**Rail-mounted inspection robot with camera**

**Who and why**
- Operators of indoor equipment rooms send staff to read cabinets several times a day. They want a camera that patrols along the ceiling and comes down to look closely.

**Goals**
- View at least 2.3 m of a cabinet row; the whole installation fits a 3.7 m run.
- Set the camera anywhere from 0.75 m to 2.05 m below the rail, end to end within 20 s.
- Parked, hang no lower than 0.8 m below the rail.
- Look all round without unwinding, and from 10° above level to 80° below.
- Patrol at 0.4 m/s.
- Carry 5 kg on the lift besides the camera.

**Constraints**
- Moving equipment no wider than 260 mm.
- Installed mass, rail included, at most 36 kg.
- Concrete ceiling, M8 anchors. Cable trays 180 mm deep must pass between ceiling and rail.
- Supply 24 V DC, 155 W at rated loads, from a cabinet at one end of the rail. Live video to the same cabinet.
- Dry room, 5 to 40 °C.
- A power cut must not let the camera fall. If the camera lands on something, lowering must stop without relying on software.

**Volume and cost**
- 50 a year.
- Parts and materials at most US$5,000 a set.
- One-off tooling at most US$15,000 in all.

**Maker**
- A small automation builder with a sheet-metal and machine shop. Two fitters do all the assembly.

**Design reasoning**

**How much has to fit above 0.8 m**

The hard part is the ratio between the parked height and the reach. A camera dome under its tray takes about 320 mm, and a carriage with a winch below it about 220 mm. That leaves some 260 mm for a lift that must extend 1.3 m. Telescopic tubes 260 mm long with 80 mm of overlap gain 180 mm each, so I would need eight moving tubes, each adding play. Bare straps pack to nothing but let the camera swing. I combine the two: two straps carry the weight, and a scissor lattice keeps the tray steady.

The links measure 262 mm between end pins and work from 4.5° to 58°. The first and last stages have shortened 103 mm arms, so that their pins fit the 234 mm length of lift box and tray. Eight stages would put the lens at 2.08 m when the lower switch trips, which leaves almost nothing over 2.05 m. I take nine. The pivots are then 202 mm apart folded and 1,963 mm open, a stroke of 1.76 m. The links run outside the side walls of the lift box, which makes the lattice the widest part: 228 mm over the rod ends.

**What braking does to a two-metre mast**

With 5 kg aboard the robot weighs about 21 kg. With the lift down and running toward the near end, the driven wheel can brake with about 45 N before it slips, which slows the robot at about 2.1 m/s². The tray, dome and payload (8.4 kg at 2 m) and the stack (2.5 kg at 1 m) then put about 41 N m on the top stage. Each link takes a quarter, 10 N m. At the crossing hole a 12 x 2 mm link has a section modulus of 44 mm³, which gives 230 MPa. Mild sheet could yield, so the links are laser-cut S355. Sway and rolling drag come on top of this, and so do about 3 N m from the straps, which hold the tray 36 mm behind the dome's axis. In a sudden stop, sway can double the bending, to 460 MPa, and S355 yields at 355 MPa. Toward the far end, braking also presses the driven wheel onto the rail, so slip doesn't cap the force at 45 N. Before release the braking must be made gentler or the links stronger, and then the mast has to be tested.

With the lift down each slider sees about 225 N, but right beside the slot's end. The worst case for the wall comes higher up, with about 150 N a quarter of the way along the slot. On the 1.5 mm wall of the lift box, the strip over the slot would then reach 580 MPa (Fab²/L² with 33, 96 and 129 mm; 4.7 mm³). So the slider runs in an 8 mm S355 rail behind the wall, at 110 MPa, and the wall's slot stands clear of it. Box and tray can then stay folded DC01 sheet.

**Winch**

The straps carry tray, dome and half the stack: 46 N, or 95 N with the payload. A 5 N m worm gear motor on the full coil's 30.4 mm radius pulls 164 N. At 36 rpm the straps run at 86 mm/s on the small coil and 115 mm/s on the full one. Each polyester strap is rated 3 kN, so either can hold everything. A spring-applied brake holds the load when the power goes.

Gravity lowers the tray, so a tray that lands would leave the winch paying out loose strap. Each strap therefore runs over two steel pins and holds a roller switch in between them. Both switches lie in series in the motor bridge's lowering input, so either slack strap stops it without firmware. Proximity switches gate the two ends in the same way. Two posts outside the straps meet the box together, which keeps both straps taut in an overrun.

**Rail and carriage**

The rail is one 6063 extrusion, 64 mm wide and 100 mm high. Its side channels take the wheels, conductors and stops, and a slot on top takes the hanger nuts. A stock I-beam costs no die, but needs brackets for each of these. At 50 a year I spend tooling money here. With 206 N in the middle of the longest 1,260 mm span, and a second moment of about 1.4 million mm⁴, the rail sags 0.1 mm. Four folded hangers leave 225 mm above it for the cable trays.

Four 46 mm wheels with TPU treads run in the channels, each on a live axle in two 6000 bearings. A rack would give positive drive, but would be another 3.1 m to buy and align. Friction is enough: patrol asks about 20 N. The driven wheel carries 42 N of weight and 89 N from two sprung rollers under the rail. At a friction of 0.6 it grips 79 N, and the motor's 1.2 N m on a 23 mm radius gives 52 N before losses. Four fixed rollers stand 0.3 mm under the flange against tipping, and four guide its sides with 0.3 mm each. Radio tags correct the encoder's count.

A trailing cable would hang loops into the camera's view. I use two 6 x 1.5 mm copper strips and carbon brushes, with the network as a power-line signal on the same strips. At 6.4 A the drop is 0.08 V (6.16 m, 9 mm², 0.0175 Ω mm²/m). The PVC carrier grows about 3 mm more than the rail over 20 K, so it is bonded with elastic tape.

**Dome**

Pan must be endless, so the hub turns round a hollow fixed spindle with a slip ring in it. Pan and tilt each have a flat 0.14 N m stepper and a 4:1 belt. That gives each axis 0.56 N m at standstill, and I rate it at 0.3 N m. Turning 1.5 kg at a 50 mm mean radius up to 160°/s in 0.1 s asks about 0.1 N m. The tilting cradle hangs between two 3 mm aluminium legs; a screw in an arc groove of the ball stops it 15° up and 90° down. The bell is spun aluminium, and its lug takes a safety lanyard.

**What the cost aim decides**

Two moulds for the carriage covers would break the tooling limit: I put them at tens of thousands of dollars, still to be confirmed. The covers, noses and ball shells are therefore printed in PA12 and painted. What remains is two extrusion dies, for the rail and the conductors' PVC carrier, the tread mould and a chuck to spin the bell on. Most other pieces are laser-cut, folded, milled or turned, and cheeks, pan legs and pressure levers each serve left and right from one drawing. Motors, belts, bearings and sensors come from catalogues.

**Leads, assembly and service**

The camera lead runs down the links in adhesive saddles, with a loop at each knuckle. It enters box and tray beside their fixed pivots, so no stretch grows as the stack opens. Slots open to the rim let it be laid in with its plugs on.

The fitters equip the lift box and winch first. They stack the inner frames in a comb fixture, slide on the outer links, then add base plate, boards and running gear. The covers slide on from both ends. The robot rolls onto the rail's bevelled far end, and the far stop and end plates close it. The dome comes off with one screw, a quarter turn and a plug. The lift box opens only on the bench, with the stack folded.

**Check against the brief**

- Row: met, 2.41 m between buffers; the last 120 mm at each end is at creep speed. Length: met, 3,162 mm over the screw heads. Rolling the robot on takes over 0.4 m of free space beyond the far end, and the 3.7 m run leaves 538 mm there (3,700 - 3,162). A rail 200 mm longer would leave only 338 mm.
- Lens height: met, 0.63 to 2.29 m between the switches. Time: met, 15 s for 1.3 m at the slowest coil.
- Parked height: met, about 0.70 m.
- View: met, endless pan, 15° up to 90° down.
- Patrol speed: met at 0.5 m/s with the camera high. Missed with it low: more than about 0.74 m below the top stop, the controller halves the speed to spare grip and mast. The patrol program therefore raises the camera above that height before each run. Does the buyer also need 0.4 m/s with it low? That would take more grip and a stiffer mast, still to be worked out; the model has neither.
- 5 kg: met for the winch; the mast under braking stays open until gentler braking or stronger links are worked out and tested. The dome's flange takes up its own four nuts, so the tray's floor has four more M6 clinch nuts for the load, 120 x 208 mm apart and evenly round the dome. They lie 120 mm from the pan axis, and the bell reaches 82 mm. A load no wider than the tray and at most 100 mm deep stays 28° over the line of sight, even with the camera 15° up (atan(144/151) - 15°, from the tilt axis).
- Width: met, 228 mm. Cable trays: met, 225 mm, and 203 mm over the modem on the rail. Anchors: met, two M8 in each hanger.
- Mass: estimated at 29.3 kg; to be weighed.
- Supply: 24 V and 155 W as added up; to be measured. Live video: to be tested through the brushes and power-line modems.
- Power cut and landing: to be tested on the first unit; the brake and the slack switches provide for them.
- Temperature: the closed dome should run about 23 K over the air with both motors turning, so 63 °C inside in a 40 °C room; to be tested there, once the zoom block's maker has given its limit.
- Parts cost and tooling: not costed. The door switches, safety relay and reset button count toward the set too, though the model doesn't list them. Printed covers, shared parts and catalogue drives serve them.
- Assembly: not shown that two fitters can build 50 a year; the hours have to be timed on the first unit.

The scissors are open and can pinch; the lift's current limit, set just over the load, only softens that. They may move only in an empty room, so each set comes with a safety switch for every door, a safety relay for the cabinet and a reset button to mount outside. Opening a door cuts the 24 V until someone has looked round and resets it from outside. The robot runs only once these are fitted and tried.

Some weak spots remain. The straps must be a matched pair: 0.005 mm of difference in thickness adds up to 2.7 mm at the bottom, and over their 102 mm spacing that rolls the tray 1.5°. How closely two lengths from one roll match is still open, and must be measured before release. The housings aren't sealed, so this is a machine for dry rooms.

design.py (build123d, millimetres) builds the pieces and their assembly, and ends with product, the parts list, where each made piece names the folder of its shop programs. Its other words: bodies: what moves as one, the first standing still; joins: how the copies of a body hold; joints: a tree, each at 0 in the pose drawn; stops: copies that meet at the end of a range; loops: pins that close a linkage; couples: gears, screws, belts and cables; followers: pushed along until they touch; springs: their two ends; cables: drawn only; order: each copy with the way it comes from, and how far; show: about six seconds of the product at work; stands: false if it is held, hung or bolted down; mounted: what a wall, door or bench holds; yearly: how many are made in a year; spec: the ratings, loads, sizes and flows of such a product; drives: what moves each axis; tools: tool points with their payload. Part 1 of 5:

FILE: design.py
"""Overhead rail inspection robot: travel, scissor lift, pan and tilt."""

import math
from collections import defaultdict

from build123d import *


# The rail runs along y. Heights are from its underside, and y from the pan axis.
SIDES = (-1, 1)
CLEAR = {2: 2.4, 3: 3.4, 4: 4.5, 5: 5.5, 6: 6.6}  # clearance holes, ISO 273 medium
PITCH = {2: 0.4, 3: 0.5, 4: 0.7, 5: 0.8, 6: 1.0, 8: 1.25}
CLINCH = {3: (4.2, 6.3, 1.5), 4: (5.4, 7.9, 2), 6: (8.7, 11, 4)}  # self-clinching nuts: shank, body, height
BEARINGS = {"6000": (10, 15.1, 26, 8), "6001": (12, 17.1, 28, 8), "6802": (15, 17.9, 24, 5), "6805": (25, 28.8, 37, 7)}  # bore, inner ring, outside, width
CIRCLIPS = {10: (9.6, 1, 1.8), 12: (11.5, 1, 1.8), 25: (23.9, 1.2, 3)}  # DIN 471: groove, thickness, width
PRESS = 0.01  # bearing seats are M7, and their shafts j6
EDGE_BREAK = 0.3  # on cut edges of sheet that a hand meets
PILOT, RAIL_PILOT = 2.2, 3.8  # for ST2.9 screws in plastic, and ST4.8 in the rail
# Screws, set screws and plain nuts on metal threads are set with medium threadlocker

# Rail
RAIL_NEAR, RAIL_L = -460, 3150  # leaves room in the run to roll the robot on
RAIL_FAR = RAIL_NEAR + RAIL_L
RAIL_W, RAIL_H, TRACK_Z, LIP_Z = 64, 80, 22, 72
WEB_W, RIB_Z, RAIL_WALL, TRACK_WALL = 22, 100, 2.5, 3.5  # hollow web and top rib
SLOT_OPEN, SLOT_LIP, SLOT_W, SLOT_DEEP = 8.2, 4.5, 16, 12.2  # profile slot 8
PORT_Z, PORT_D = (20, 78), 4  # screw ports for ST4.8
HANGER_Y = (-420, 840, 2065, 2555)
HANGER_W, HANGER_H, HANGER_FOOT, HANGER_TOP, HANGER_T = 80, 225, 85, 45, 3
HANGER_SLOT, HANGER_SLOT_X, HANGER_PITCH = (30, 10), 27, 52
HANGER_BOLTS, ANCHOR_Y = (28, 64), 27
END_W, END_H, END_LOW, END_DEEP, END_T = 88, 150, -58, 18, 2
BUFFER_D, BUFFER_H, BUFFER_STUD, BUFFER_X = 20, 20, 18, 21.5  # in the near channel
STOP_BLOCK, STOP_SCREW_Z = (30, 36, 18), 11
RAIL_LEAD_IN = (1.5, 8)  # under the far end, where the robot is rolled on
STRIP_Z, STRIP_W, STRIP_T = (40, 54), 6, 1.5  # conductors in the far channel
CHANNEL_Z = sum(STRIP_Z) / 2
CARRIER_W, CARRIER_T, CARRIER_FLOOR = 28, 3, 2
STRIP_FACE = WEB_W / 2 + CARRIER_FLOOR + STRIP_T
FEED_L, FEED_SCREWS, RAMP_L, RAMP_TIP = 30, (8, 20), 40, 1  # the feed terminal and the entry ramp keep the strips off the end plates
CONDUCTOR_L = RAIL_L - FEED_L - RAMP_L
FLAG_L, FLAG_W, FLAG_T = 130, 20, 2  # a limit flag keeps its switch tripped up to the buffer
FLAG_LEAD = 120  # it trips this far before the buffer; braking takes 35 to 65, and the robot only creeps on a flag
TAG_Y, TAG_D = (200, 1300, 2200), 20
HEAD_END_Y = -270
DROP_X, DROP_Y, COUPLER_Z, DROP_END, POWER_PLUG_L = 46, -320, -60, -1150, 40
DROP_BOTTOM = {"white": (26, DROP_Y), "black": (DROP_X, DROP_Y - 4)}
CLIP_AT, CLIP_D, CLIP_W, CLIP_T, CLIP_SCREW, CLIP_END = (DROP_Y + 15, TRACK_Z / 2), 6, 10, 1.2, 11, 16  # holds the supply lead behind the rail
RAIL_Z = POWER_PLUG_L - DROP_END  # the leads run on down to their cabinet; they end here, with their plugs at z = 0

# Carriage cover
COVER_W, COVER_L, COVER_LOW, COVER_TOP, COVER_WALL, COVER_RIM = 200, 466, -119, 76, 2.5, 3
COVER_BEVEL, COVER_CORNER, COVER_TOP_W, SHOULDER_Z = (7, 14), 11, 144, 44
SEAM = ((-125, COVER_TOP + 30), (-125, 46), (-92, -13), (-52, -38), (-40, -60), (-40, COVER_LOW - 30))
SEAM_GAP, BUTTON_HOLE = 0.3, 12.5
LIP_L, LIP_T, LEDGE_X, LEDGE_T, COVER_PLAY = 5, 1.5, 82, 2.5, 0.5
OPENING = (154, 410)
RAIL_GAP = 3
PANES = {"long": ((138, 35), (101, -11), (-86, -11), (-112, 35)),
         "small": ((-212, 26), (-212, -7), (-137, 11), (-151, 38)),
         "blue": ((-212, -15), (-212, -39), (-63, -39), (-126, 2))}
PANE_T, PANE_LEDGE = 1.5, 4
GLAZING = {-1: ("small", "blue"), 1: ("long",)}
BUTTON_Y, BUTTON_Z = -60, -70
NOSE_L, NOSE_WALL, NOSE_BLEND = 35, 2.5, 3
NOSE_ROOT, NOSE_TIP = (148, -48, 58, 22), (118, -20, 52, 11)  # width, bottom, top, corner
NOSE_SCREW = (44, -8)
NOSE_INNER_SCREW = (50, 36)
RIM_SCREWS = {-1: ((76, -213), (82, -140)), 1: ((76, 213), (82, 152))}  # all clear of the lift box

# Chassis and travel drive
BASE_W, BASE_L, BASE_T = 174, 442, 5
BASE_LOW = COVER_LOW + COVER_RIM
BASE_TOP = BASE_LOW + BASE_T
LEAD_HOLE, LEAD_HOLE_D = (-58, -145), 20  # passes the link lead's plugs
RANGE_AT, RANGE_D, RANGE_L = (58, 188), 18, 26
CHEEK_X, CHEEK_T, CHEEK_L, CHEEK_TOP, ARCH_L, ARCH_Z = 36, 8, 320, 68, 244, -72
CHEEK_MID, CHEEK_OUT = CHEEK_X + CHEEK_T / 2, CHEEK_X + CHEEK_T
FOOT_SCREWS, FOOT_DOWEL, DOWEL_DEEP, CHEEK_THREAD = (130, 152), 141, 9, 13
DOWEL_FIT, DOWEL_SLOT, DOWEL_LEAD_IN = 4.05, 1, 0.5  # a cheek's front dowel sits in a reamed hole, and its rear one in a slot so much longer
WHEEL_D, WHEEL_W, WHEEL_X, WHEEL_Y, HUB_D = 46, 14, 17, 130, 38
WHEEL_Z = TRACK_Z + WHEEL_D / 2
HUB_GROOVE, HUB_GROOVE_W = 35, 4  # keys the tread
HUB_RIM = [(HUB_D, 0), (HUB_D, (WHEEL_W - HUB_GROOVE_W) / 2), (HUB_GROOVE, (WHEEL_W - HUB_GROOVE_W) / 2),
           (HUB_GROOVE, (WHEEL_W + HUB_GROOVE_W) / 2), (HUB_D, (WHEEL_W + HUB_GROOVE_W) / 2), (HUB_D, WHEEL_W)]
CARTRIDGE_X, CARTRIDGE_L, CARTRIDGE_D, CARTRIDGE_FLANGE, CARTRIDGE_FT, CARTRIDGE_PCD = 33, 19, 32, 46, 4, 39
AXLE_END, IDLER_END = 78, 55
MOTOR_Y, MOTOR_Z, MOTOR_WINDOW = -67, -39, 48
MOTOR_PLATE, MOTOR_PLATE_T, MOTOR_SCREWS = (70, 54), 4, (54, 38)
MOTOR_D, MOTOR_GEAR, MOTOR_CAN, MOTOR_ENC, MOTOR_BOSS, MOTOR_PCD, MOTOR_SHAFT = 42, 50, 67, 14, 25, 32, 22
TRAVEL_TEETH, TRAVEL_BELT, TRAVEL_BELT_X = 30, 100, 64.4
BRIDGE_W, BRIDGE_T, BRIDGE_LOW, BRIDGE_TOP, BRIDGE_NOTCH, BRIDGE_SCREW_Z = 106, 24, -22, 4, -4, -16.5
BRIDGE_Y = CHEEK_L / 2 + BRIDGE_T / 2
TONGUE_W, TONGUE_T = 2 * CHEEK_X - 0.1, 2  # locates a bridge between the cheeks
STRIKER_IN, STRIKER_LOW, STRIKER_TOP, STRIKER_T, STRIKER_SCREWS, STRIKER_THREAD = 15, 24, 58, 5, (30, 46), 8.5
STRIKER_Y = CHEEK_L / 2 + STRIKER_T
ROLLER_D, ROLLER_W, SHOULDER_D, SHOULDER_L, GUIDE_THREAD = 22, 9.8, 6, 10, 11.5
SEAT_WASHER, SPOT_FACE = (5.1, 10, 1), (10.2, 0.5)  # a hardened washer, centred in a spot face, spreads each shoulder's load on the aluminium
SEAT_PROUD = SEAT_WASHER[2] - SPOT_FACE[1]
GUIDE_PLAY = 0.3  # a side, for the extrusion's tolerance
GUIDE_X = RAIL_W / 2 + ROLLER_D / 2 + GUIDE_PLAY
COUNTER_Y, COUNTER_Z = 141, -ROLLER_D / 2 - GUIDE_PLAY  # fixed rollers under the flange keep the carriage from tipping
LEVER_Y, LEVER_Z, LEVER_ARM, LEVER_W, LEVER_BORE = 140, -36, 32, 16, 6.05
LEVER_X = CHEEK_X - SEAT_PROUD - SHOULDER_L / 2
LEVER_STOP, LEVER_STOP_ARM = 2, 15  # off the rail a lever rises so many degrees, to a dowel under its tail
SPRING_D, SPRING_WIRE, SPRING_COILS, SPRING_FREE, SPRING_SEAT, SPRING_POCKET = 7.5, 1.4, 8, 22.5, 4, 7.8  # 97 N
SPRING_LOW = LEVER_Z + LEVER_W / 2 - SPRING_SEAT
SPRING_L = BRIDGE_LOW + 2 * SPRING_SEAT - SPRING_LOW
WINDOW, WINDOW_SCREW_Y = (36, 30), 24
BRUSH, BRUSH_Y, BRUSH_SPRING, BRUSH_BEVEL, HOLDER_X = (5, 8, 16), 7, 9, 1.5, 18
SENSOR_Y, SENSOR_X, SENSOR_L = 88, 15.5, 42
STANDOFF_H, BOARD_T = 8, 1.6
DRIVE_BOARD, DRIVE_BOARD_HOLES = (62, 110), (54, 102)
DRIVE_SOCKETS = {"supply": (3, -49), "motor": (15, -49), "brake": (26, -38), "encoder": (26, -5), "limits": (26, 14), "slack": (26, 33),
                 "stop": (-26, 41), "bus": (-24, 26), "camera": (-24, 6), "onward": (-24, -14), "modem": (-26, -40)}
CONTROLLER, CONTROLLER_HOLES = (85, 56), (77, 48)
MODEM, MODEM_HOLES = (48, 70), (40, 62)
DRIVE_BOARD_AT, CONTROLLER_AT, MODEM_AT = (0, -160), (0, -5), (0, 150)

# Lift box, tray and scissors
BOX_W, BOX_L, BOX_TOP, BOX_LOW, BOX_T = 192, 234, -149, -220, 1.5
BOX_FLOOR = BOX_LOW + BOX_T
CORNER_GAP = 0.5  # between a side wall and an end wall
BRACKET_W, BRACKET_LOW, BRACKET_T, BRACKET_SCREWS, BRACKET_SCREW_Z = 148, -163, 2, (-64, 0, 64), -156
BRACKET_SLOT, BRACKET_SLOT_X = (30, 7), 32
LIFT_BOLTS = (120, 140)
SOCKET_AT, ROCKER_AT, ROCKER_CUT = (-60, -178), (43, -178), (22, 19.2)  # GX16 socket; rocker cut-out 19.2 x 22
LEAD_EXIT, TRAY_ENTRY, LEAD_SLOT = (-84, -172), 10, 4.5  # open to the rim, so that the camera lead is laid in with its plugs on
STRAP_X, STRAP_W, STRAP_T, STRAP_HOLE, STRAP_HOLE_Y = 51, 25, 0.8, (32, 36), 51
STAGES, LINK_ARM, SHORT_ARM, SHORT_TURN, LINK_BOW, LINK_W, LINK_T = 9, 131, 103, 6, 16, 12, 2
LINK_TILT, TILT_FOLDED, TILT_SPREAD = 10.5, 4.5, 58
FIXED_Y, TOP_PIN_Z, SLIDE_FRONT, SLIDE_D, SLIDE_PLAY = 108, -157, -108, 7, 0.3
ROD_D, ROD_END, ROD_FLAT, INNER_X, PIVOT_D, SLEEVE_FLANGE, SLEEVE_BORE = 5, 12, (4, 8, 81), 102, 5, 1, 3.1
THRUST_WASHER, PIVOT_PLAY = (5.3, 10, 0.5), 0.6  # end play on bare steel; 0.48 with the powder, and 0.1 with sheet, powder and washers at their thickest
SLEEVE_L = SLEEVE_FLANGE + LINK_T + 2 * THRUST_WASHER[2] + PIVOT_PLAY
LINK_GAP = SLEEVE_FLANGE + THRUST_WASHER[2] + PIVOT_PLAY / 2
OUTER_X = INNER_X + LINK_T + LINK_GAP
SLIDE_RAIL_Y, SLIDE_RAIL_H, SLIDE_RAIL_T = (-114, 32), 20, 8  # behind each slot, flush with the rim
SLIDE_RAIL_TOP, SLIDE_RAIL_X = BOX_TOP - TOP_PIN_Z, BOX_W / 2 - BOX_T - SLIDE_RAIL_T
SLIDE_STUD_Y, SLIDE_STUD_DROP, SLIDE_STUD_HOLE = (-109, 27), 7, 3.2
WALL_SLOT_GAP = 0.35  # the wall's slot stands clear of the rail's all round, so the sheet never bears
TRAY_H, TRAY_PIN = 24, 16
LEAD_D, SADDLE, SADDLE_T = 4, (14, 12), 0.8  # the camera lead, and the saddles that hold it on the links


def stack_height(tilt):
    """From the pivots in the box to those in the tray, with the links at that angle."""
    return 2 * LINK_ARM * (STAGES - 1) * math.sin(math.radians(tilt)) + 2 * SHORT_ARM * math.sin(math.radians(tilt + SHORT_TURN))


def slider_y(tilt):
    return FIXED_Y - 2 * SHORT_ARM * math.cos(math.radians(tilt + SHORT_TURN))


LOW_PIN_Z = TOP_PIN_Z - stack_height(LINK_TILT)
TRAY_LOW = LOW_PIN_Z - TRAY_PIN
TRAY_FLOOR = TRAY_LOW + BOX_T
LIFT_UP, LIFT_DOWN = (stack_height(LINK_TILT) - stack_height(tilt) for tilt in (TILT_FOLDED, TILT_SPREAD))
TRAVEL_NEAR = -10  # the nose stops 24 short of the hanging leads
TRAVEL_FAR = RAIL_FAR - COVER_L / 2 - NOSE_L - 20

# Winch
WINCH_Y, WINCH_Z, WINCH_D, WINCH_END = 61, -180, 12, 69
GEARBOX_W, GEARBOX_L, GEARBOX_LOW, GEARBOX_TOP, WORM_Z, GEARBOX_SCREW = 42, 60, -28, 40, 18, 19
WINCH_MOTOR = ((42, 66), (44, 25), (36, 14))  # motor, brake, encoder: diameter, length
BLOCK_T, BLOCK_L, BLOCK_LOW, BLOCK_SCREW_Y, BLOCK_THREAD = 12, 52, -26, 18, 12
BLOCK_X = GEARBOX_W / 2 + BLOCK_T / 2
SPOOL_CORE, SPOOL_FLANGE, SPOOL_FT, SPOOL_W, SPOOL_BOSS = 40, 68, 2, 26, 2.9
ANCHOR_R, ANCHOR_HOLE, ANCHOR_POCKET, ANCHOR_FLOOR = 17, 2.95, (8, SPOOL_W - 0.2), 14
SPOOL_L = SPOOL_W + 2 * SPOOL_FT
KEY_W, KEY_L, KEY_SHAFT, KEY_HUB = 4, 20, 2.5, 1.8  # parallel key DIN 6885 A 4 x 4 x 20
KEYED_BORE, KEYWAY_W = WINCH_D + 0.04, KEY_W + 0.04
DEAD_TURNS = 3  # stay on each spool at the lower stop, and leave the sewn loop 2% of the load
DEAD_D = SPOOL_CORE + 2 * DEAD_TURNS * STRAP_T
COIL_D, FULL_D = (math.sqrt(DEAD_D ** 2 + 4 * STRAP_T * (lift - LIFT_DOWN) / math.pi) for lift in (0, LIFT_UP))
STRAP_GUIDE, STRAP_GUIDE_Y, STRAP_GUIDE_SCREW, STRAP_WAY = (36, 48, 18), 22, (12, 27), 27
LIP_Y, LIP_D, LIP_PIN_L, LIP_BED, GUIDE_LIPS = 41, 4, 30, 4.2, (7, -9)  # a taut strap lies on two steel pins, and presses the switch's roller between them
SLACK_CASE, SLACK_FOOT, SLACK_HOLES, SLACK_PRESSED = (19.8, 10.2, 6.4), 2.9, (-4.75, 4.75), 14.4  # it switches at 14.8, give or take 0.8, and bottoms 0.8 further in
SLACK_Y, SLACK_Z = LIP_Y + STRAP_T + SLACK_PRESSED, -8
SLACK_SETTING, SLACK_WALL, NUT_PLATE = 3, 3.5, (15, 6, 2)  # the slots take up the switch's, the print's and the tape's scatter, 1.15 each way
BAR, BAR_T, BAR_STUD, BAR_Y, TAIL_H = (48, 14), 3, 18, 36, 20
BAR_Z, LEVELLING_STUD_L = 9, 25  # a bar stands so high over the tray's floor, and is set 5 up or down
POST_AT, POST_D, POST_THREAD = (78, 62), 10, 12.5
POST_L = BOX_LOW - TRAY_FLOOR - LIFT_UP
SWITCH, SWITCH_SCREWS = (17, 17, 28), (8, 21)  # block-type proximity switch; its holes from the face
SWITCH_GAP, SWITCH_SETTING, TARGET_D, TARGET_L = 2, 3, 12, 20
SWITCH_POST_L, SWITCH_POST_THREAD, SWITCH_POST_UNDERCUT = 15, 6, 0.75
TOP_SWITCH = (80, POST_AT[1] - POST_D / 2 - SWITCH_GAP)
LOW_SWITCH = (12, TOP_PIN_Z - TARGET_D / 2 - SWITCH_GAP)  # trips about 90 above the lower stop, and stays tripped down to it
CONNECTOR, CONNECTOR_AT = (64, 10), (-34, 72)  # M8 round: it passes the spindle's bore
LIFT_BOARD_AT = (-50, -30)  # it lifts out past the slide rail

# Dome: heights from the tray's underside, x along the line of sight
PAN_DRAWN = 10
FLANGE_D, FLANGE_T, ADAPTOR_D, ADAPTOR_L, ADAPTOR_PCD, SOCKET_D, CABLE_HOLE = 96, 7, 50, 30, 76, 40, 30
ADAPTOR_SCREW_Z, ADAPTOR_SCREW_TURN, NECK_SCREW_Z, NECK_SCREW_TURN = -19, 222, -39, 247
NECK_D, NECK_LOW, NECK_BORE, NECK_GROOVE, BELL_PCD, BELL_THREAD = 56, -48, 20, 33, 44, 8
BAYONET_FLATS, BAYONET_PIN, BAYONET_Z, DIMPLE = 33.4, (4, 8), -18.5, (2, 2, 3.5)  # dimple: drill, depth, countersink
BELL_D, BELL_LOW, BELL_T = 164.5, -170, 1.5
BELL = ((25, NECK_LOW), (30, -51), (36, -60), (49, -74), (66, -97), (76, -125), (BELL_D / 2, BELL_LOW))
LUG_TURN, LUG_T, LUG_TIP, LUG_HEEL, LUG_EYE, LUG_EYE_D = 135, 3, (62, -72), (52, -85), (52, -71), 3  # the fin on the bell's shoulder
TILT_Z, BALL_R, BALL_W, BALL_WALL, BALL_FACE = -244, 71, 83, 2, 58
PAN_COVER_R, PAN_RIM_R, PAN_RIM_Z, PAN_WAIST_Z, FORK_W, FORK_ROOF, PAN_WALL = 73, 79.5, -172, -192, 85, -186, 2
PAN_COVER_SCREWS = ((64, -204), (52, -278))
BALL_SCREWS, TILT_RANGE = (60, 100), (-15, 90)
BREATHER_AT, BREATHER_D = (34, -6), 4
# Inside the dome
STEM_D, STEM_GROOVE, COLUMN_D, SPINDLE_BORE, SPINDLE_LOW, MAGNET_R, MAGNET_HOLE = 25, 21, 28, 12.5, -145, 9.4, 3.1
PAN_MAGNET_L, TILT_MAGNET, TILT_SENSOR_Y, TILT_SENSOR_L = 6, (32, 80), 43, 15  # the tilt's magnet passes its sensor 10 degrees above level
SLIP_RING, SLIP_FLANGE, SLIP_PCD, SLIP_THREAD, SLIP_ROTOR, SLIP_SLOT = (12.4, 19), (24, 1.5), 18, 6, (5.3, 10), (19, 5.2)
PAN_BELT_Z, PAN_BELT, TILT_BELT, TILT_BELT_Y, SMALL_TEETH, LARGE_TEETH = -102.5, 86, 140, 55.5, 16, 64
WEB_Z, FRAME_T, FRAME_W, LEG_W, LEG_WAIST_Z, LEG_END_R = -112, 3, 98, 62, -172, 16
LEG_IN, LEG_TOP = FRAME_W / 2 - FRAME_T, -97
LEG_SCREWS = [(x, LEG_TOP - 5.5) for x in (-22, 0, 22)]
PAN_HUB_D, PAN_HUB_FLANGE, PAN_HUB_FT, PAN_HUB_PCD, PAN_HUB_LOW, PAN_BEARING_Z = 43, 56, 4, 50, -141, -110
TAB_AT = (25, -158)
BALL_GAP, ROOF_HOLE, ROOF_NOTCH, ROOF_NOTCH_Z = 1.2, 87, 52, -191  # the ball rises through the fork's roof, which is cut away square round it
STOP_R, STOP_GROOVE, STOP_DEEP = 48, 3.8, 2.7
STEPPER_S, STEPPER_L, STEPPER_HOLES, STEPPER_PILOT, STEPPER_SHAFT = 42.3, 20, 31, 22, 22  # NEMA 17
DOME_BOARD, DOME_BOARD_Z = (-52, -40, 54, 22), -150
DOME_BOARD_HOLES = ((31, -31), (31, 16), (-27, -33))
DOME_SOCKETS = {"supply": (10, 15), "pan": (-46, -8), "tilt": (48, 0), "zoom": (2, -35), "home": (-41, -27)}
CRADLE_W, CRADLE_L, CRADLE_UP, CRADLE_SCREW_X, CRADLE_BORE = 75, 62, 13, 25, 12.1
ZOOM, ZOOM_SCREWS = (84, 50, 60), (40, 32)
GLASS_D, GLASS_T, APERTURE = 62, 2, 54
TRUNNION_BORE, TRUNNION_THREAD, TRUNNION_IN, TRUNNION_COLLAR, TRUNNION_END = 8, 12, 30, 50, 66  # the bore passes the zoom lead's plug
BELTS = {2: dict(width=6, back=0.38, land=0.25, tooth=((0.22, 0.7), (0.48, 0.47), (0.68, 0)), depth=0.75, groove=1.3, face=7, rim=1),  # GT2
         3: dict(width=9, back=0.8, land=0.38, tooth=((0.35, 1.15), (0.65, 0.94), (0.88, 0.55), (1.1, 0)), depth=1.28, groove=2, face=10.3, rim=1.2)}  # HTD 3M


def belt_centres(pitch, teeth, small, large):
    """The distance between two pulleys under a belt of so many teeth."""
    r1, r2, centres = small * pitch / (2 * math.pi), large * pitch / (2 * math.pi), teeth * pitch / 2
    for _ in range(20):
        lean = math.asin((r2 - r1) / centres)
        centres = (teeth * pitch - r1 * (math.pi - 2 * lean) - r2 * (math.pi + 2 * lean)) / (2 * math.cos(lean))
    return centres


PAN_MOTOR_X = -belt_centres(2, PAN_BELT, SMALL_TEETH, LARGE_TEETH)
TILT_MOTOR_Z = TILT_Z + belt_centres(2, TILT_BELT, SMALL_TEETH, LARGE_TEETH)

X, Y, Z = Vector(1, 0, 0), Vector(0, 1, 0), Vector(0, 0, 1)
UP = (Align.CENTER, Align.CENTER, Align.MIN)
DOWN = (Align.CENTER, Align.CENTER, Align.MAX)


def facing(at, way, x=None):
    """A place whose z points along way."""
    way = Vector(way)
    return Location(Plane(origin=at, z_dir=way, x_dir=x or (Y if abs(way.X) > 0.5 else X)))


def corners(size):
    return [(i * size[0] / 2, j * size[1] / 2) for i in SIDES for j in SIDES]


def polar(radius, degrees):
    return radius * math.cos(math.radians(degrees)), radius * math.sin(math.radians(degrees))


def outline(points):
    """A flat face through these corners."""
    face = Face(Wire.make_polygon(points))
    return face if face.normal_at().Z > 0 else -face


def half_section(*points):
    """Half the section of a round piece, from (diameter, z), ready to revolve about z."""
    return Plane.XZ * outline([(d / 2, z) for d, z in points])


def channel(width, legs, thick):
    """The section of a folded channel: its back on y = 0, legs (left, right) up, inside radius one thickness."""
    half, (left, right) = width / 2, legs
    with BuildSketch() as sketch:
        add(outline([(-half, 0), (half, 0), (half, right), (half - thick, right), (half - thick, thick), (thick - half, thick), (thick - half, left), (-half, left)]))
        fillet(sketch.vertices().filter_by_position(Axis.Y, 0, 0), 2 * thick)
        fillet(sketch.vertices().filter_by(lambda v: abs(v.Y - thick) < 1e-6), thick)
    return sketch.face()


def bore(d, depth):
    """What a drill leaves below z = 0: the full diameter to depth, then its point."""
    with BuildPart() as hole:
        revolve(half_section((0, 0), (d, 0), (d, -depth), (0, -depth - 0.3 * d)), Axis.Z)
    return hole.part


def tap_drill(d):
    return round(d - PITCH[d], 1)


def drilled_depth(d, depth):
    return depth + 3 * PITCH[d]


def tapped(d, depth):
    """A blind thread below z = 0, with its tap drill running three pitches on."""
    core, floor = tap_drill(d), -drilled_depth(d, depth)
    with BuildPart() as hole:
        revolve(half_section((0, 0), (d, 0), (d, -depth), (core, -depth), (core, floor), (0, floor - 0.3 * core)), Axis.Z)
    return hole.part


def bearing_seat(size):
    """Diameter and depth."""
    return BEARINGS[size][2] - PRESS, BEARINGS[size][3]


def sunk_head(d):
    """ISO 10642 countersink."""
    return round(2.24 * d + 0.1, 1)


def dimple():
    """For a cone-point set screw, below z = 0."""
    d, depth, mouth = DIMPLE
    with BuildPart() as seat:
        revolve(half_section((0, 0.5), (mouth + 1, 0.5), (d, (d - mouth) / 2), (d, -depth), (0, -depth - 0.3 * d)), Axis.Z)
    return seat.part


# Rail and what is fixed to it


def rail_section():
    half, web, void, floor = RAIL_W / 2, WEB_W / 2, WEB_W / 2 - RAIL_WALL, RIB_Z - SLOT_DEEP
    right = [(half, 0), (half, TRACK_Z), (web, TRACK_Z), (web, RAIL_H - TRACK_WALL), (half - RAIL_WALL, RAIL_H - TRACK_WALL), (half - RAIL_WALL, LIP_Z), (half, LIP_Z),
             (half, RAIL_H), (web, RAIL_H), (web, RIB_Z), (SLOT_OPEN / 2, RIB_Z), (SLOT_OPEN / 2, RIB_Z - SLOT_LIP), (SLOT_W / 2, RIB_Z - SLOT_LIP), (SLOT_W / 2, floor)]
    with BuildSketch() as section:
        add(outline(right + [(-x, z) for x, z in right[::-1]]))
        fillet(section.vertices(), 0.5)
        with Locations(*[(side * (half + web - RAIL_WALL) / 2, RAIL_WALL) for side in SIDES]):
            RectangleRounded(half - web - RAIL_WALL, TRACK_Z - TRACK_WALL - RAIL_WALL, 1, align=(Align.CENTER, Align.MIN), mode=Mode.SUBTRACT)
        for low, high in ((RAIL_WALL, PORT_Z[0] - 1.5), (PORT_Z[0] + 1.5, PORT_Z[1] - 1.5), (PORT_Z[1] + 1.5, floor - RAIL_WALL)):
            with Locations((0, low)):
                RectangleRounded(2 * void, high - low, 1, align=(Align.CENTER, Align.MIN), mode=Mode.SUBTRACT)
        with Locations(*[(0, z) for z in PORT_Z]):
            Circle(PORT_D / 2 + RAIL_WALL - 0.5)
            Circle(PORT_D / 2, mode=Mode.SUBTRACT)
    return section.face()


STOP_Y = {way: travel + way * (STRIKER_Y + BUFFER_H + STOP_BLOCK[0] / 2) for way, travel in zip(SIDES, (TRAVEL_NEAR, TRAVEL_FAR))}
RAIL_HOLES = ([(-WEB_W / 2, CHANNEL_Z + side * STOP_SCREW_Z, RAIL_FAR - y) for y in STOP_Y.values() for side in SIDES]
              + [(WEB_W / 2, CHANNEL_Z, RAIL_L - back) for back in FEED_SCREWS] + [(RAIL_W / 2, CLIP_AT[1], RAIL_FAR - CLIP_AT[0] + CLIP_SCREW)])


def make_rail():
    """z runs from the far end; y is the height."""
    rise, run = RAIL_LEAD_IN
    with BuildPart() as rail:
        extrude(rail_section(), amount=RAIL_L, dir=Z)
        extrude(Plane.YZ * outline([(0, 0), (rise, 0), (0, run)]), amount=RAIL_W, both=True, mode=Mode.SUBTRACT)
        with Locations(*[facing(at, (at[0], 0, 0)) for at in RAIL_HOLES]):
            Cylinder(RAIL_PILOT / 2, 2 * RAIL_WALL, align=DOWN, mode=Mode.SUBTRACT)
    return rail.part


def carrier_section():
    with BuildSketch() as section:
        Rectangle(CARRIER_T, CARRIER_W, align=(Align.MIN, Align.CENTER))
        with Locations(*[(CARRIER_FLOOR, z - CHANNEL_Z) for z in STRIP_Z]):
            Rectangle(CARRIER_T, STRIP_W + 0.2, align=(Align.MIN, Align.CENTER), mode=Mode.SUBTRACT)
    return section.face()


def make_conductor_carrier():
    with BuildPart() as carrier:
        extrude(carrier_section(), amount=CONDUCTOR_L, dir=Z)
    return carrier.part


def make_conductor_strip():
    with BuildPart() as strip:
        Box(STRIP_T, STRIP_W, CONDUCTOR_L, align=UP)
    return strip.part


def make_entry_ramp():
    """Caps the strips' far ends, and lifts the brushes onto them."""
    top = STRIP_FACE - WEB_W / 2
    with BuildPart() as ramp:
        with BuildSketch(Plane.XZ):
            add(outline([(0, 0), (RAMP_TIP, 0), (top, RAMP_L - 10), (top, RAMP_L), (0, RAMP_L)]))
        extrude(amount=CARRIER_W / 2, both=True)
    return ramp.part


def make_stop_block():
    """z = 0 lies on the rail's web; the buffer screws into either end."""
    with BuildPart() as stop:
        Box(*STOP_BLOCK, align=UP)
        with Locations(*[(0, side * STOP_SCREW_Z) for side in SIDES]):
            Hole(5 / 2)
        with Locations(facing((0, 0, BUFFER_X - WEB_W / 2), X)):
            Cylinder(6 / 2, STOP_BLOCK[0], mode=Mode.SUBTRACT)
    return stop.part


def make_hanger():
    """Its back lies on z = 0; x runs up from the foot."""
    with BuildPart() as hanger:
        extrude(Plane.XZ * Pos(HANGER_H / 2, 0) * channel(HANGER_H, (HANGER_FOOT, HANGER_TOP), HANGER_T), amount=HANGER_W / 2, both=True)
        with BuildSketch():
            with Locations(*[(HANGER_H - 40 - k * HANGER_PITCH, side * HANGER_SLOT_X) for k in range(4) for side in SIDES]):
                SlotOverall(*HANGER_SLOT)
            with Locations((HANGER_H - 22, 0)):
                SlotOverall(HANGER_SLOT[0] - 6, HANGER_SLOT[1], rotation=90)
        extrude(amount=HANGER_T, mode=Mode.SUBTRACT)
        with BuildSketch(Plane.YZ):
            with Locations(*[(0, z) for z in HANGER_BOLTS]):
                Circle(CLEAR[6] / 2)
            with Locations(*[(side * HANGER_SLOT_X, sum(HANGER_BOLTS) / 2 + 4) for side in SIDES]):
                SlotOverall(HANGER_SLOT[0] + 14, HANGER_SLOT[1], rotation=90)
        extrude(amount=HANGER_T, mode=Mode.SUBTRACT)
        with BuildSketch(Plane.YZ.offset(HANGER_H)):
            with Locations(*[(side * HANGER_SLOT_X, ANCHOR_Y) for side in SIDES]):
                Circle(4.5)  # M8 anchors
        extrude(amount=-HANGER_T, mode=Mode.SUBTRACT)
    return hanger.part


def make_end_plate():
    """Its outer face lies on z = 0; y is the height."""
    with BuildPart() as plate:
        extrude(Plane.XZ.offset(-END_LOW) * channel(END_W, (END_DEEP, END_DEEP), END_T), amount=END_H, dir=Y)
        with Locations(*[(0, z) for z in PORT_Z]):
            Hole(CLEAR[5] / 2)
    return plate.part


def make_limit_flag():
    with BuildPart() as flag:
        with BuildSketch():
            RectangleRounded(FLAG_L, FLAG_W, 2)
        extrude(amount=FLAG_T)
    return flag.part


# Carriage cover, in the carriage's own coordinates


def plan(width, inset, corner):
    """The cover seen from above, inset all round."""
    with BuildSketch() as sketch:
        Rectangle(width - 2 * inset, COVER_L - 2 * inset)
        chamfer(sketch.vertices(), corner)
        fillet(sketch.vertices(), 0.4 * corner)
    return sketch.face()


def hull(wall):
    """The cover's outside, or with a wall the room in it."""
    (inset, rise), corner = COVER_BEVEL, COVER_CORNER - wall / 2
    sections = ((COVER_LOW + wall * COVER_RIM / COVER_WALL, plan(COVER_W, inset + wall, corner - 4)), (COVER_LOW + rise + wall / 3, plan(COVER_W, wall, corner)),
                (SHOULDER_Z - wall / 3, plan(COVER_W, wall, corner)), (COVER_TOP - wall, plan(COVER_TOP_W, wall, corner)))
    with BuildPart() as solid:
        loft([Pos(0, 0, z) * section for z, section in sections], ruled=True)
    return solid.part


def cover_openings():
    """The rail's slot, and the opening for the base plate."""
    with BuildPart() as openings:
        with BuildSketch(Plane.XY.offset(COVER_LOW - 1)):
            RectangleRounded(*OPENING, 4)
        extrude(amount=COVER_RIM + 2)
        with Locations((0, 0, -RAIL_GAP)):
            Box(RAIL_W + 2 * RAIL_GAP, 2 * COVER_L, RIB_Z, align=UP)
    return openings.part


def cover_wall(side):
    """The outer face of the cover's side: x runs along the rail, y is the height, and z points to +x."""
    return Plane.YZ.offset(side * COVER_W / 2)


def pane_shape(name, grow=0.0):
    with BuildSketch() as sketch:
        add(outline(PANES[name]))
        fillet(sketch.vertices(), 1.5)
        if grow > 0:
            offset(amount=grow)
    return sketch.face()


def pane_opening(name):
    with BuildSketch() as sketch:
        add(outline(PANES[name]))
        offset(amount=-PANE_LEDGE, kind=Kind.INTERSECTION)
        fillet(sketch.vertices(), 2)
    return sketch.face()


def pane_recess(side, name):
    """A pane's seat, and the window behind it."""
    wall = cover_wall(side)
    with BuildPart() as recess:
        for shape, depth in ((pane_shape(name, 0.3), PANE_T), (pane_opening(name), COVER_WALL + 1)):
            extrude(wall.offset(-side * depth) * shape, amount=3 * COVER_WALL, dir=side * wall.z_dir)
    return recess.part


def beyond_seam(way, shift=SEAM_GAP / 2):
    """All that lies on the other shell's side of the seam, shifted toward this one."""
    line = [(y + way * shift, z) for y, z in SEAM]
    with BuildPart() as beyond:
        extrude(Plane.YZ * outline(line + [(-way * COVER_L, line[-1][1]), (-way * COVER_L, line[0][1])]), amount=COVER_W, both=True)
    return beyond.part


def seam_lip():
    """On the front shell; it slides in under the rear one."""
    with BuildPart() as lip:
        add(hull(COVER_WALL - 1))
        add(beyond_seam(-1), mode=Mode.SUBTRACT)
        add(hull(COVER_WALL + COVER_PLAY))
        add(beyond_seam(-1, LIP_L), mode=Mode.INTERSECT)
        for room in (hull(COVER_WALL + COVER_PLAY + LIP_T), beyond_seam(-1, -LIP_L)):
            add(room, mode=Mode.SUBTRACT)
        split(bisect_by=Plane.XY.offset(COVER_LOW + COVER_BEVEL[1] + 2))
    return lip.part


BUTTON_SPOT = cover_wall(-1).location * Pos(BUTTON_Y, BUTTON_Z) * Rot(180, 0, 0)
BOSS_D, HEAD_ROOM, BOSS_FLOOR = 8.6, 6.2, 4


def cover_shell(way):
    """One of the two shells, which slide on along the rail from its end; rim and ledges take the base plate's edges between them."""
    def end_wall(x, z):
        return [facing((side * x, way * COVER_L / 2, z), way * Y) for side in SIDES]

    with BuildPart() as room:
        add(hull(COVER_WALL))
        with Locations(*[facing((side * LEDGE_X, 0, BASE_TOP + COVER_PLAY + LEDGE_T / 2), side * X) for side in SIDES]):
            Box(OPENING[1], LEDGE_T, COVER_W / 2, align=UP, mode=Mode.SUBTRACT)
        with Locations(*end_wall(*NOSE_SCREW)):
            Cylinder(BOSS_D / 2, 11, align=DOWN, mode=Mode.SUBTRACT)
    with BuildPart() as shell:
        add(hull(0))
        for void in (room.part, beyond_seam(way)):
            add(void, mode=Mode.SUBTRACT)
        if way < 0:
            add(seam_lip())
        for void in (cover_openings(), *[pane_recess(side, name) for side in SIDES for name in GLAZING[way]]):
            add(void, mode=Mode.SUBTRACT)
        with Locations(*[facing((side * x, y, COVER_LOW), -Z) for x, y in RIM_SCREWS[way] for side in SIDES]):
            CounterSinkHole(CLEAR[3] / 2, sunk_head(3) / 2, COVER_RIM + 0.5, 90)
        with Locations(*end_wall(*NOSE_INNER_SCREW)):
            Hole(CLEAR[3] / 2, COVER_WALL + 0.5)
        with Locations(*end_wall(*NOSE_SCREW)):
            Hole(PILOT / 2, 12)
        if way < 0:
            with Locations(BUTTON_SPOT):
                Hole(BUTTON_HOLE / 2, COVER_WALL + 0.5)
    return shell.part


def make_front_cover():
    return cover_shell(-1)


def make_rear_cover():
    return cover_shell(1)


def nose_section(size, z, wall=0.0):
    width, low, top, corner = size
    with BuildSketch() as sketch:
        RectangleRounded(width - 2 * wall, top - low - 2 * wall, corner - wall)
    return Pos(0, (low + top) / 2, z) * sketch.face()


def make_nose():
    """Its root lies on z = 0; y is the height."""
    slot = RAIL_W + 2 * RAIL_GAP
    outer, inner = ([(side * x, y, 0) for side in SIDES] for x, y in (NOSE_SCREW, NOSE_INNER_SCREW))
    with BuildPart() as room:
        loft([nose_section(NOSE_ROOT, 0, NOSE_WALL + 1), nose_section(NOSE_TIP, NOSE_L - 2 * NOSE_WALL, NOSE_WALL)])
        with Locations((0, -RAIL_GAP - NOSE_WALL, 0)):
            Box(slot + 2 * NOSE_WALL, RIB_Z, 2 * NOSE_L, align=(Align.CENTER, Align.MIN, Align.CENTER), mode=Mode.SUBTRACT)
        with Locations(*outer, *inner):
            Cylinder(BOSS_D / 2, NOSE_L, align=UP, mode=Mode.SUBTRACT)
    with BuildPart() as nose:
        loft([nose_section(NOSE_ROOT, 0), nose_section(NOSE_TIP, NOSE_L)])
        fillet(nose.faces().sort_by(Axis.Z)[-1].edges(), 3)
        loft([nose_section(NOSE_ROOT, z, inset) for z, inset in ((0, -NOSE_BLEND), (1, -NOSE_BLEND), (3 * NOSE_BLEND, 3 * NOSE_BLEND))], ruled=True)  # blends into the cover
        add(room.part, mode=Mode.SUBTRACT)
        with Locations((0, -RAIL_GAP, 0)):
            Box(slot, RIB_Z, 3 * NOSE_L, align=(Align.CENTER, Align.MIN, Align.CENTER), mode=Mode.SUBTRACT)
        with Locations(*[facing(at, -Z) for at in inner]):
            Hole(PILOT / 2, 12)
        with Locations(*[Vector(at) + NOSE_L * Z for at in outer]):
            CounterBoreHole(CLEAR[3] / 2, HEAD_ROOM / 2, NOSE_L - BOSS_FLOOR)
    return nose.part


def pane(name):
    """Tinted windows in the covers' sides."""
    with BuildPart() as sheet:
        extrude(pane_shape(name), amount=PANE_T, dir=Z)
    return sheet.part


def make_long_pane():
    return pane("long")


def make_small_pane():
    return pane("small")


def make_blue_pane():
    return pane("blue")


# Chassis and travel drive


def board_holes(at, pattern):
    return [(at[0] + x, at[1] + y) for x, y in corners(pattern)]


BOARD_POSTS = board_holes(DRIVE_BOARD_AT, DRIVE_BOARD_HOLES) + board_holes(CONTROLLER_AT, CONTROLLER_HOLES) + board_holes(MODEM_AT, MODEM_HOLES)
RIM_HOLES = [(side * x, y) for spots in RIM_SCREWS.values() for x, y in spots for side in SIDES]
FOOT_HOLES = [(i * CHEEK_MID, j * y) for y in FOOT_SCREWS for i in SIDES for j in SIDES]
DOWEL_HOLES, DOWEL_SLOTS = ([(side * CHEEK_MID, way * FOOT_DOWEL) for side in SIDES] for way in SIDES)
BLOCK_HOLES = board_holes((0, WINCH_Y), (2 * BLOCK_X, 2 * BLOCK_SCREW_Y))
RANGE_SPOTS = [(RANGE_AT[0], side * RANGE_AT[1]) for side in SIDES]


def base_plate_blank():
    with BuildSketch() as blank:
        Rectangle(BASE_W, BASE_L)
        chamfer(blank.vertices(), 7)
        with Locations(*corners(LIFT_BOLTS)):
            Circle(CLEAR[6] / 2, mode=Mode.SUBTRACT)
        with Locations(*BLOCK_HOLES):
            Circle(5, mode=Mode.SUBTRACT)  # room for the heads of the winch's screws
        with Locations(LEAD_HOLE):
            Circle(LEAD_HOLE_D / 2, mode=Mode.SUBTRACT)
        with Locations(*RANGE_SPOTS):
            Circle(RANGE_D / 2 + 0.25, mode=Mode.SUBTRACT)
    return blank.face()


def dowel_slots():
    """They run along the cheeks, and take up the scatter of the dowels' distance."""
    with BuildSketch() as slots:
        with Locations(*DOWEL_SLOTS):
            SlotCenterToCenter(DOWEL_SLOT, DOWEL_FIT, rotation=90)
    return slots.sketch


def make_base_plate():
    """The dark panel under the carriage."""
    with BuildPart() as plate:
        extrude(base_plate_blank(), amount=BASE_T, dir=Z)
        extrude(dowel_slots(), amount=BASE_T, dir=Z, mode=Mode.SUBTRACT)
        chamfer(plate.edges(Select.LAST).group_by(Axis.Z)[-1], DOWEL_LEAD_IN)
        with Locations(*RIM_HOLES, *BOARD_POSTS):
            Hole(3 / 2)
        with Locations(*[(x, y, BASE_T) for x, y in DOWEL_HOLES]):
            CounterSinkHole(DOWEL_FIT / 2, DOWEL_FIT / 2 + DOWEL_LEAD_IN, BASE_T, 90)
        with Locations(*[facing((x, y, 0), -Z) for x, y in FOOT_HOLES]):
            CounterSinkHole(CLEAR[4] / 2, sunk_head(4) / 2, BASE_T, 90)
    return plate.part


CARTRIDGE_HOLES = [polar(CARTRIDGE_PCD / 2, turn) for turn in (30, 150, 270)]
CHEEK_M3 = [(side * WHEEL_Y + y, WHEEL_Z + z) for side in SIDES for y, z in CARTRIDGE_HOLES] + [(side * WINDOW_SCREW_Y, CHANNEL_Z) for side in SIDES]
CHEEK_M4 = [spot for side in SIDES for spot in board_holes((side * MOTOR_Y, MOTOR_Z), MOTOR_SCREWS)]
CHEEK_M5 = [(side * y, z) for y, z in ((LEVER_Y, LEVER_Z), (COUNTER_Y, COUNTER_Z)) for side in SIDES]
LEVER_STOP_AT = Vector(-LEVER_Y, LEVER_Z) + Vector(-LEVER_STOP_ARM, -LEVER_W / 2 - 4 / 2).rotate(Axis.Z, LEVER_STOP)
LEVER_STOP_HOLES = [(side * LEVER_STOP_AT.X, LEVER_STOP_AT.Y) for side in SIDES]
CHEEK_EDGE_M4 = ([((side * y, BASE_TOP), (0, -1), CHEEK_THREAD) for y in FOOT_SCREWS for side in SIDES]
                 + [((side * CHEEK_L / 2, z), (side, 0), depth) for z, depth in ((BRIDGE_SCREW_Z, CHEEK_THREAD), *[(z, STRIKER_THREAD) for z in STRIKER_SCREWS]) for side in SIDES])


def cheek_blank():
    with BuildSketch() as blank:
        with Locations((0, BASE_TOP)):
            Rectangle(CHEEK_L, CHEEK_TOP - BASE_TOP, align=(Align.CENTER, Align.MIN))
            RectangleRounded(ARCH_L, 2 * (ARCH_Z - BASE_TOP), 12, mode=Mode.SUBTRACT)  # arch over the boards
        fillet(blank.vertices().group_by(Axis.Y)[-1], 14)
        with Locations(*[(side * MOTOR_Y, MOTOR_Z) for side in SIDES]):
            Circle(MOTOR_WINDOW / 2, mode=Mode.SUBTRACT)
        with Locations((0, CHANNEL_Z)):
            RectangleRounded(*WINDOW, 5, mode=Mode.SUBTRACT)  # collector on one side, tag reader on the other
        with Locations((0, -22)):
            RectangleRounded(56, 72, 10, mode=Mode.SUBTRACT)
    return blank.face()


def make_cheek():
    """Both cheeks are alike; x runs along the rail, y is the height."""
    with BuildPart() as cheek:
        extrude(cheek_blank(), amount=CHEEK_T, dir=Z)
        with Locations(*[(side * WHEEL_Y, WHEEL_Z) for side in SIDES]):
            Hole(CARTRIDGE_D / 2)
        with Locations(*[(side * SENSOR_Y, CHANNEL_Z) for side in SIDES]):
            Hole(8.5 / 2)
        for d, spots in ((3, CHEEK_M3), (4, CHEEK_M4 + LEVER_STOP_HOLES), (5, CHEEK_M5)):
            with Locations(*spots):
                Hole(d / 2)
        with Locations(*[facing(at, -Z) for at in CHEEK_M5]):
            Hole(SPOT_FACE[0] / 2, SPOT_FACE[1])
        for at, way, depth in CHEEK_EDGE_M4:
            with Locations(facing((*at, CHEEK_T / 2), (*way, 0))):
                add(tapped(4, depth), mode=Mode.SUBTRACT)
        with Locations(*[facing((side * FOOT_DOWEL, BASE_TOP, CHEEK_T / 2), -Y) for side in SIDES]):
            add(bore(4, DOWEL_DEEP), mode=Mode.SUBTRACT)
    return cheek.part


def bridge_blank():
    with BuildSketch() as blank:
        with Locations((0, BRIDGE_LOW)):
            Rectangle(BRIDGE_W, BRIDGE_TOP - BRIDGE_LOW, align=(Align.CENTER, Align.MIN))
        chamfer(blank.vertices().group_by(Axis.Y)[0], 3)
        with Locations((0, BRIDGE_NOTCH)):
            RectangleRounded(RAIL_W + 2 * RAIL_GAP, RAIL_H, 5.5, align=(Align.CENTER, Align.MIN), mode=Mode.SUBTRACT)
    return blank.face()


def bridge_tongue():
    with BuildSketch() as tongue:
        with Locations((0, BRIDGE_LOW)):
            Rectangle(TONGUE_W, BRIDGE_NOTCH - BRIDGE_LOW, align=(Align.CENTER, Align.MIN))
        chamfer(tongue.vertices().group_by(Axis.Y)[0], 1)
    return tongue.face()


def make_bridge():
    """Ties the cheeks under the rail; y is the height."""
    with BuildPart() as bridge:
        extrude(bridge_blank(), amount=BRIDGE_T, dir=Z)
        extrude(bridge_tongue(), amount=TONGUE_T, dir=-Z)
        with Locations(*[(side * CHEEK_MID, BRIDGE_SCREW_Z) for side in SIDES]):
            Hole(CLEAR[4] / 2)
        with Locations(*[facing((side * GUIDE_X, BRIDGE_TOP, BRIDGE_T / 2), Y) for side in SIDES]):
            add(tapped(5, GUIDE_THREAD), mode=Mode.SUBTRACT)
            Hole(SPOT_FACE[0] / 2, SPOT_FACE[1])
        with Locations(*[facing((side * LEVER_X, BRIDGE_LOW, BRIDGE_T / 2), -Y) for side in SIDES]):
            Hole(SPRING_POCKET / 2, 2 * SPRING_SEAT)
    return bridge.part

def make_striker():
    """On a cheek's end; it reaches into the rail's channel and meets the buffer. y is the height."""
    with BuildPart() as striker:
        with BuildSketch():
            with Locations((-STRIKER_IN, STRIKER_LOW)):
                RectangleRounded(CHEEK_OUT + 2 - STRIKER_IN, STRIKER_TOP - STRIKER_LOW, 2, align=(Align.MAX, Align.MIN))
            with Locations(*[(-CHEEK_MID, z) for z in STRIKER_SCREWS]):
                Circle(CLEAR[4] / 2, mode=Mode.SUBTRACT)
        extrude(amount=STRIKER_T / 2, both=True)
    return striker.part


LEVER_TIP = (LEVER_ARM, -ROLLER_D / 2 - LEVER_Z)


def lever_blank():
    with BuildSketch() as blank:
        SlotArc(Edge.make_line((0, 0), LEVER_TIP), LEVER_W)
        SlotArc(Edge.make_line((-LEVER_ARM - 6, 0), (0, 0)), LEVER_W)
        fillet(blank.vertices().filter_by(lambda v: abs(v.Y - LEVER_W / 2) < 1e-6).sort_by(Axis.X)[-1], 8)
    return blank.face()


def make_pressure_lever():
    """Pivot at the origin; the spring on its tail lifts the roller against the rail."""
    with BuildPart() as lever:
        extrude(lever_blank(), amount=ROLLER_W, dir=Z)
        Hole(LEVER_BORE / 2)
        with Locations(LEVER_TIP):
            Hole(5 / 2)
        with Locations(facing(LEVER_TIP, -Z), facing((*LEVER_TIP, ROLLER_W), Z)):  # both sides, so that it serves left and right
            Hole(SPOT_FACE[0] / 2, SPOT_FACE[1])
        with Locations(facing((-LEVER_ARM, LEVER_W / 2, ROLLER_W / 2), Y)):
            Hole(SPRING_POCKET / 2, SPRING_SEAT)
    return lever.part


def make_pressure_spring():
    with BuildPart() as spring:
        Cylinder(SPRING_D / 2, SPRING_L, align=UP)
        Hole(SPRING_D / 2 - SPRING_WIRE)
    return spring.part


def make_roller():
    """It runs greased on a shoulder screw."""
    with BuildPart() as roller:
        Cylinder(ROLLER_D / 2, ROLLER_W, align=UP)
        chamfer(roller.edges().filter_by(GeomType.CIRCLE), 0.5)
        Hole((SHOULDER_D + 0.1) / 2)
    return roller.part


def make_cartridge():
    """Holds a wheel's two 6000 bearings; z = 0 toward the wheel."""
    seat, width = bearing_seat("6000")
    pilot, flange, end = CARTRIDGE_D - 0.04, CHEEK_OUT - CARTRIDGE_X, CARTRIDGE_L
    with BuildPart() as cartridge:
        revolve(half_section((seat + 1, 0), (pilot - 1, 0), (pilot, 0.5), (pilot, flange), (CARTRIDGE_FLANGE, flange), (CARTRIDGE_FLANGE, flange + CARTRIDGE_FT),
                             (CARTRIDGE_D, flange + CARTRIDGE_FT), (CARTRIDGE_D, end - 0.5), (CARTRIDGE_D - 1, end), (seat + 1, end), (seat, end - 0.5), (seat, end - width),
                             (seat - 4, end - width), (seat - 4, width), (seat, width), (seat, 0.5)), Axis.Z)
        with Locations(*CARTRIDGE_HOLES):
            Hole(CLEAR[3] / 2)
    return cartridge.part


def bearing_spacer(size, length):
    """Between two inner rings, so that no ball takes the force when the shaft is pressed in."""
    d, race, _, _ = BEARINGS[size]
    return ring(d + 0.2, math.floor(race), length)


def make_wheel_spacer():
    return bearing_spacer("6000", CARTRIDGE_L - 2 * BEARINGS["6000"][3])


def wheel_axle(tip):
    """Hub and live axle in one; z = 0 is the hub's face toward the rail's web."""
    d, (groove, clip, _) = BEARINGS["6000"][0], CIRCLIPS[10]
    seat = CARTRIDGE_X - WHEEL_X
    ring = seat + CARTRIDGE_L
    return half_section((0, 0), *HUB_RIM, (d + 4, WHEEL_W), (d + 4, seat), (d, seat), (d, ring), (groove, ring), (groove, ring + clip + 0.1), (d, ring + clip + 0.1), *tip)


def make_idler_axle():
    end = IDLER_END - WHEEL_X
    with BuildPart() as axle:
        revolve(wheel_axle([(10, end - 0.5), (9, end), (0, end)]), Axis.Z)
    return axle.part


AXLE_FLAT = 12


def make_drive_axle():
    step, end = IDLER_END - WHEEL_X, AXLE_END - WHEEL_X
    with BuildPart() as axle:
        revolve(wheel_axle([(10, step - 0.5), (9, step), (7.98, step), (7.98, end - 0.5), (7, end), (0, end)]), Axis.Z)
        with Locations((3, 0, end)):
            Box(4, 10, AXLE_FLAT, align=(Align.MIN, Align.CENTER, Align.MAX), mode=Mode.SUBTRACT)  # for the pulley's set screw
    return axle.part


def make_tread():
    with BuildPart() as tread:
        revolve(half_section((WHEEL_D - 2, 0), (WHEEL_D, 1), (WHEEL_D, WHEEL_W - 1), (WHEEL_D - 2, WHEEL_W), *HUB_RIM[::-1]), Axis.Z)
    return tread.part


BELT_LEAN = math.degrees(math.atan2(WHEEL_Z - MOTOR_Z, -WHEEL_Y - MOTOR_Y))
MOTOR_HOLE = 4.2
MOTOR_HOLES = [polar(MOTOR_PCD / 2, turn) for turn in (0, 90, 180, 270)]


def make_motor_plate():
    with BuildPart() as plate:
        with BuildSketch():
            RectangleRounded(*MOTOR_PLATE, 4)
            Circle(MOTOR_BOSS / 2 + 0.1, mode=Mode.SUBTRACT)
            with Locations(*corners(MOTOR_SCREWS)):
                SlotCenterToCenter(3, CLEAR[4], rotation=BELT_LEAN, mode=Mode.SUBTRACT)  # to tighten the belt
        extrude(amount=MOTOR_PLATE_T)
        with Locations(*MOTOR_HOLES):
            Hole(MOTOR_HOLE / 2)
    return plate.part


BRUSH_SPOTS = [(side * BRUSH_Y, z - CHANNEL_Z) for z in STRIP_Z for side in SIDES]
BRUSH_FLOOR = STRIP_FACE + BRUSH[2] + BRUSH_SPRING + 1 - CHEEK_OUT


def window_plug(depth):
    """A flanged block that sits in a cheek's window; z = 0 on the cheek's outer face."""
    with BuildPart() as plug:
        with BuildSketch():
            RectangleRounded(2 * WINDOW_SCREW_Y + 10, WINDOW[1] + 2, 4)
            with Locations(*[(side * WINDOW_SCREW_Y, 0) for side in SIDES]):
                Circle(CLEAR[3] / 2, mode=Mode.SUBTRACT)
        extrude(amount=3)
        with BuildSketch():
            RectangleRounded(WINDOW[0] - 0.6, WINDOW[1] - 0.6, 5)
        extrude(amount=-depth)
    return plug.part


def make_brush_holder():
    with BuildPart() as holder:
        add(window_plug(CHEEK_OUT - HOLDER_X))
        with Locations(*[(x, y, BRUSH_FLOOR) for x, y in BRUSH_SPOTS]):
            Box(BRUSH[1] + 0.4, BRUSH[0] + 0.4, CHEEK_OUT, align=DOWN, mode=Mode.SUBTRACT)
            Hole(3.2 / 2)
    return holder.part


def make_drive_board():
    with BuildPart() as board:
        with BuildSketch():
            RectangleRounded(*DRIVE_BOARD, 2)
            with Locations(*corners(DRIVE_BOARD_HOLES)):
                Circle(3.2 / 2, mode=Mode.SUBTRACT)
        extrude(amount=BOARD_T)
    return board.part


# Lift


def make_lift_bracket():
    """Upside down: its back lies on z = 0, and the legs lap over the box's end walls."""
    with BuildPart() as bracket:
        leg = BASE_LOW - BRACKET_LOW
        extrude(Plane.YZ * channel(BOX_L + 2 * BRACKET_T, (leg, leg), BRACKET_T), amount=BRACKET_W / 2, both=True)
        with Locations(*corners(LIFT_BOLTS)):
            Hole(CLINCH[6][0] / 2)
        with Locations(*BLOCK_HOLES):
            Hole(CLEAR[5] / 2)
        with Locations(*[facing((x, 0, BASE_LOW - BRACKET_SCREW_Z), Y) for x in BRACKET_SCREWS]):
            Cylinder(CLEAR[4] / 2, 2 * BOX_L, mode=Mode.SUBTRACT)
        with BuildSketch(Plane.XZ):
            with Locations(*[(side * BRACKET_SLOT_X, BASE_LOW - BRACKET_SCREW_Z) for side in SIDES]):
                SlotOverall(*BRACKET_SLOT)
        extrude(amount=BOX_L, both=True, mode=Mode.SUBTRACT)
    return bracket.part


def slider_slot(gap=0.0):
    """The slider's way, so much larger all round; its rear end is the lift's lower stop."""
    rear = slider_y(TILT_SPREAD) + SLIDE_D / 2
    with BuildSketch() as slot:
        with Locations(((SLIDE_FRONT + rear) / 2, 0)):
            SlotOverall(rear - SLIDE_FRONT + 2 * gap, SLIDE_D + SLIDE_PLAY + 2 * gap)
    return slot.face()


SLIDE_STUDS = [(y, -SLIDE_STUD_DROP) for y in SLIDE_STUD_Y]


def make_slide_rail():
    """Takes the mast's pitching moment from a slider, which runs greased in it; x runs along the wall, and y up from the slot's middle."""
    front, rear = SLIDE_RAIL_Y
    with BuildPart() as rail:
        with Locations((front, SLIDE_RAIL_TOP)):
            Box(rear - front, SLIDE_RAIL_H, SLIDE_RAIL_T, align=(Align.MIN, Align.MAX, Align.MIN))
        extrude(slider_slot(), amount=SLIDE_RAIL_T, dir=Z, mode=Mode.SUBTRACT)
        with Locations(*SLIDE_STUDS):
            Hole(SLIDE_STUD_HOLE / 2)
    return rail.part


def folded_pan(height, pin, lead):
    """Four walls folded up from a floor on z = 0; the side walls have the scissors' fixed pivot and slot, pin high, and the rear one the camera lead's hole, lead high."""
    bend = 2 * BOX_T
    with BuildPart() as pan:
        extrude(Plane.XZ * channel(BOX_W, (height, height), BOX_T), amount=BOX_L / 2 - bend, both=True)
        extrude(Plane.YZ * channel(BOX_L, (height, height), BOX_T), amount=BOX_W / 2 - bend, both=True)
        with Locations(*[(0, side * (BOX_L - BOX_T) / 2, bend + BOX_T) for side in SIDES]):
            Box(BOX_W, BOX_T, height - bend - BOX_T, align=UP)  # the end walls close the corners
        with Locations(*[(side * (BOX_W - BOX_T) / 2, 0, bend + BOX_T) for side in SIDES]):
            Box(BOX_T, BOX_L - 2 * (BOX_T + CORNER_GAP), height - bend - BOX_T, align=UP)
        with BuildSketch(Plane.YZ):
            with Locations((FIXED_Y, pin)):
                Circle((SLIDE_D + SLIDE_PLAY) / 2)
            with Locations((0, pin)):
                add(slider_slot(WALL_SLOT_GAP))
                with Locations(*SLIDE_STUDS):
                    Circle(3 / 2)  # flush M3 studs
        extrude(amount=BOX_W, both=True, mode=Mode.SUBTRACT)
        with BuildSketch(Plane.XZ.offset(-BOX_L / 2)):
            with Locations((LEAD_EXIT[0], lead)):
                Circle(4)
                Rectangle(LEAD_SLOT, height, align=(Align.CENTER, Align.MIN))
        extrude(amount=BOX_T, mode=Mode.SUBTRACT)
    return pan.part


LIFT_POSTS = board_holes(LIFT_BOARD_AT, DRIVE_BOARD_HOLES)
TOP_SWITCH_HOLES = [(TOP_SWITCH[0], TOP_SWITCH[1] - back) for back in SWITCH_SCREWS]
LOW_SWITCH_HOLES = [(LOW_SWITCH[0], LOW_SWITCH[1] - back) for back in SWITCH_SCREWS]
SWITCH_LEAD = (TOP_SWITCH[0], 2)
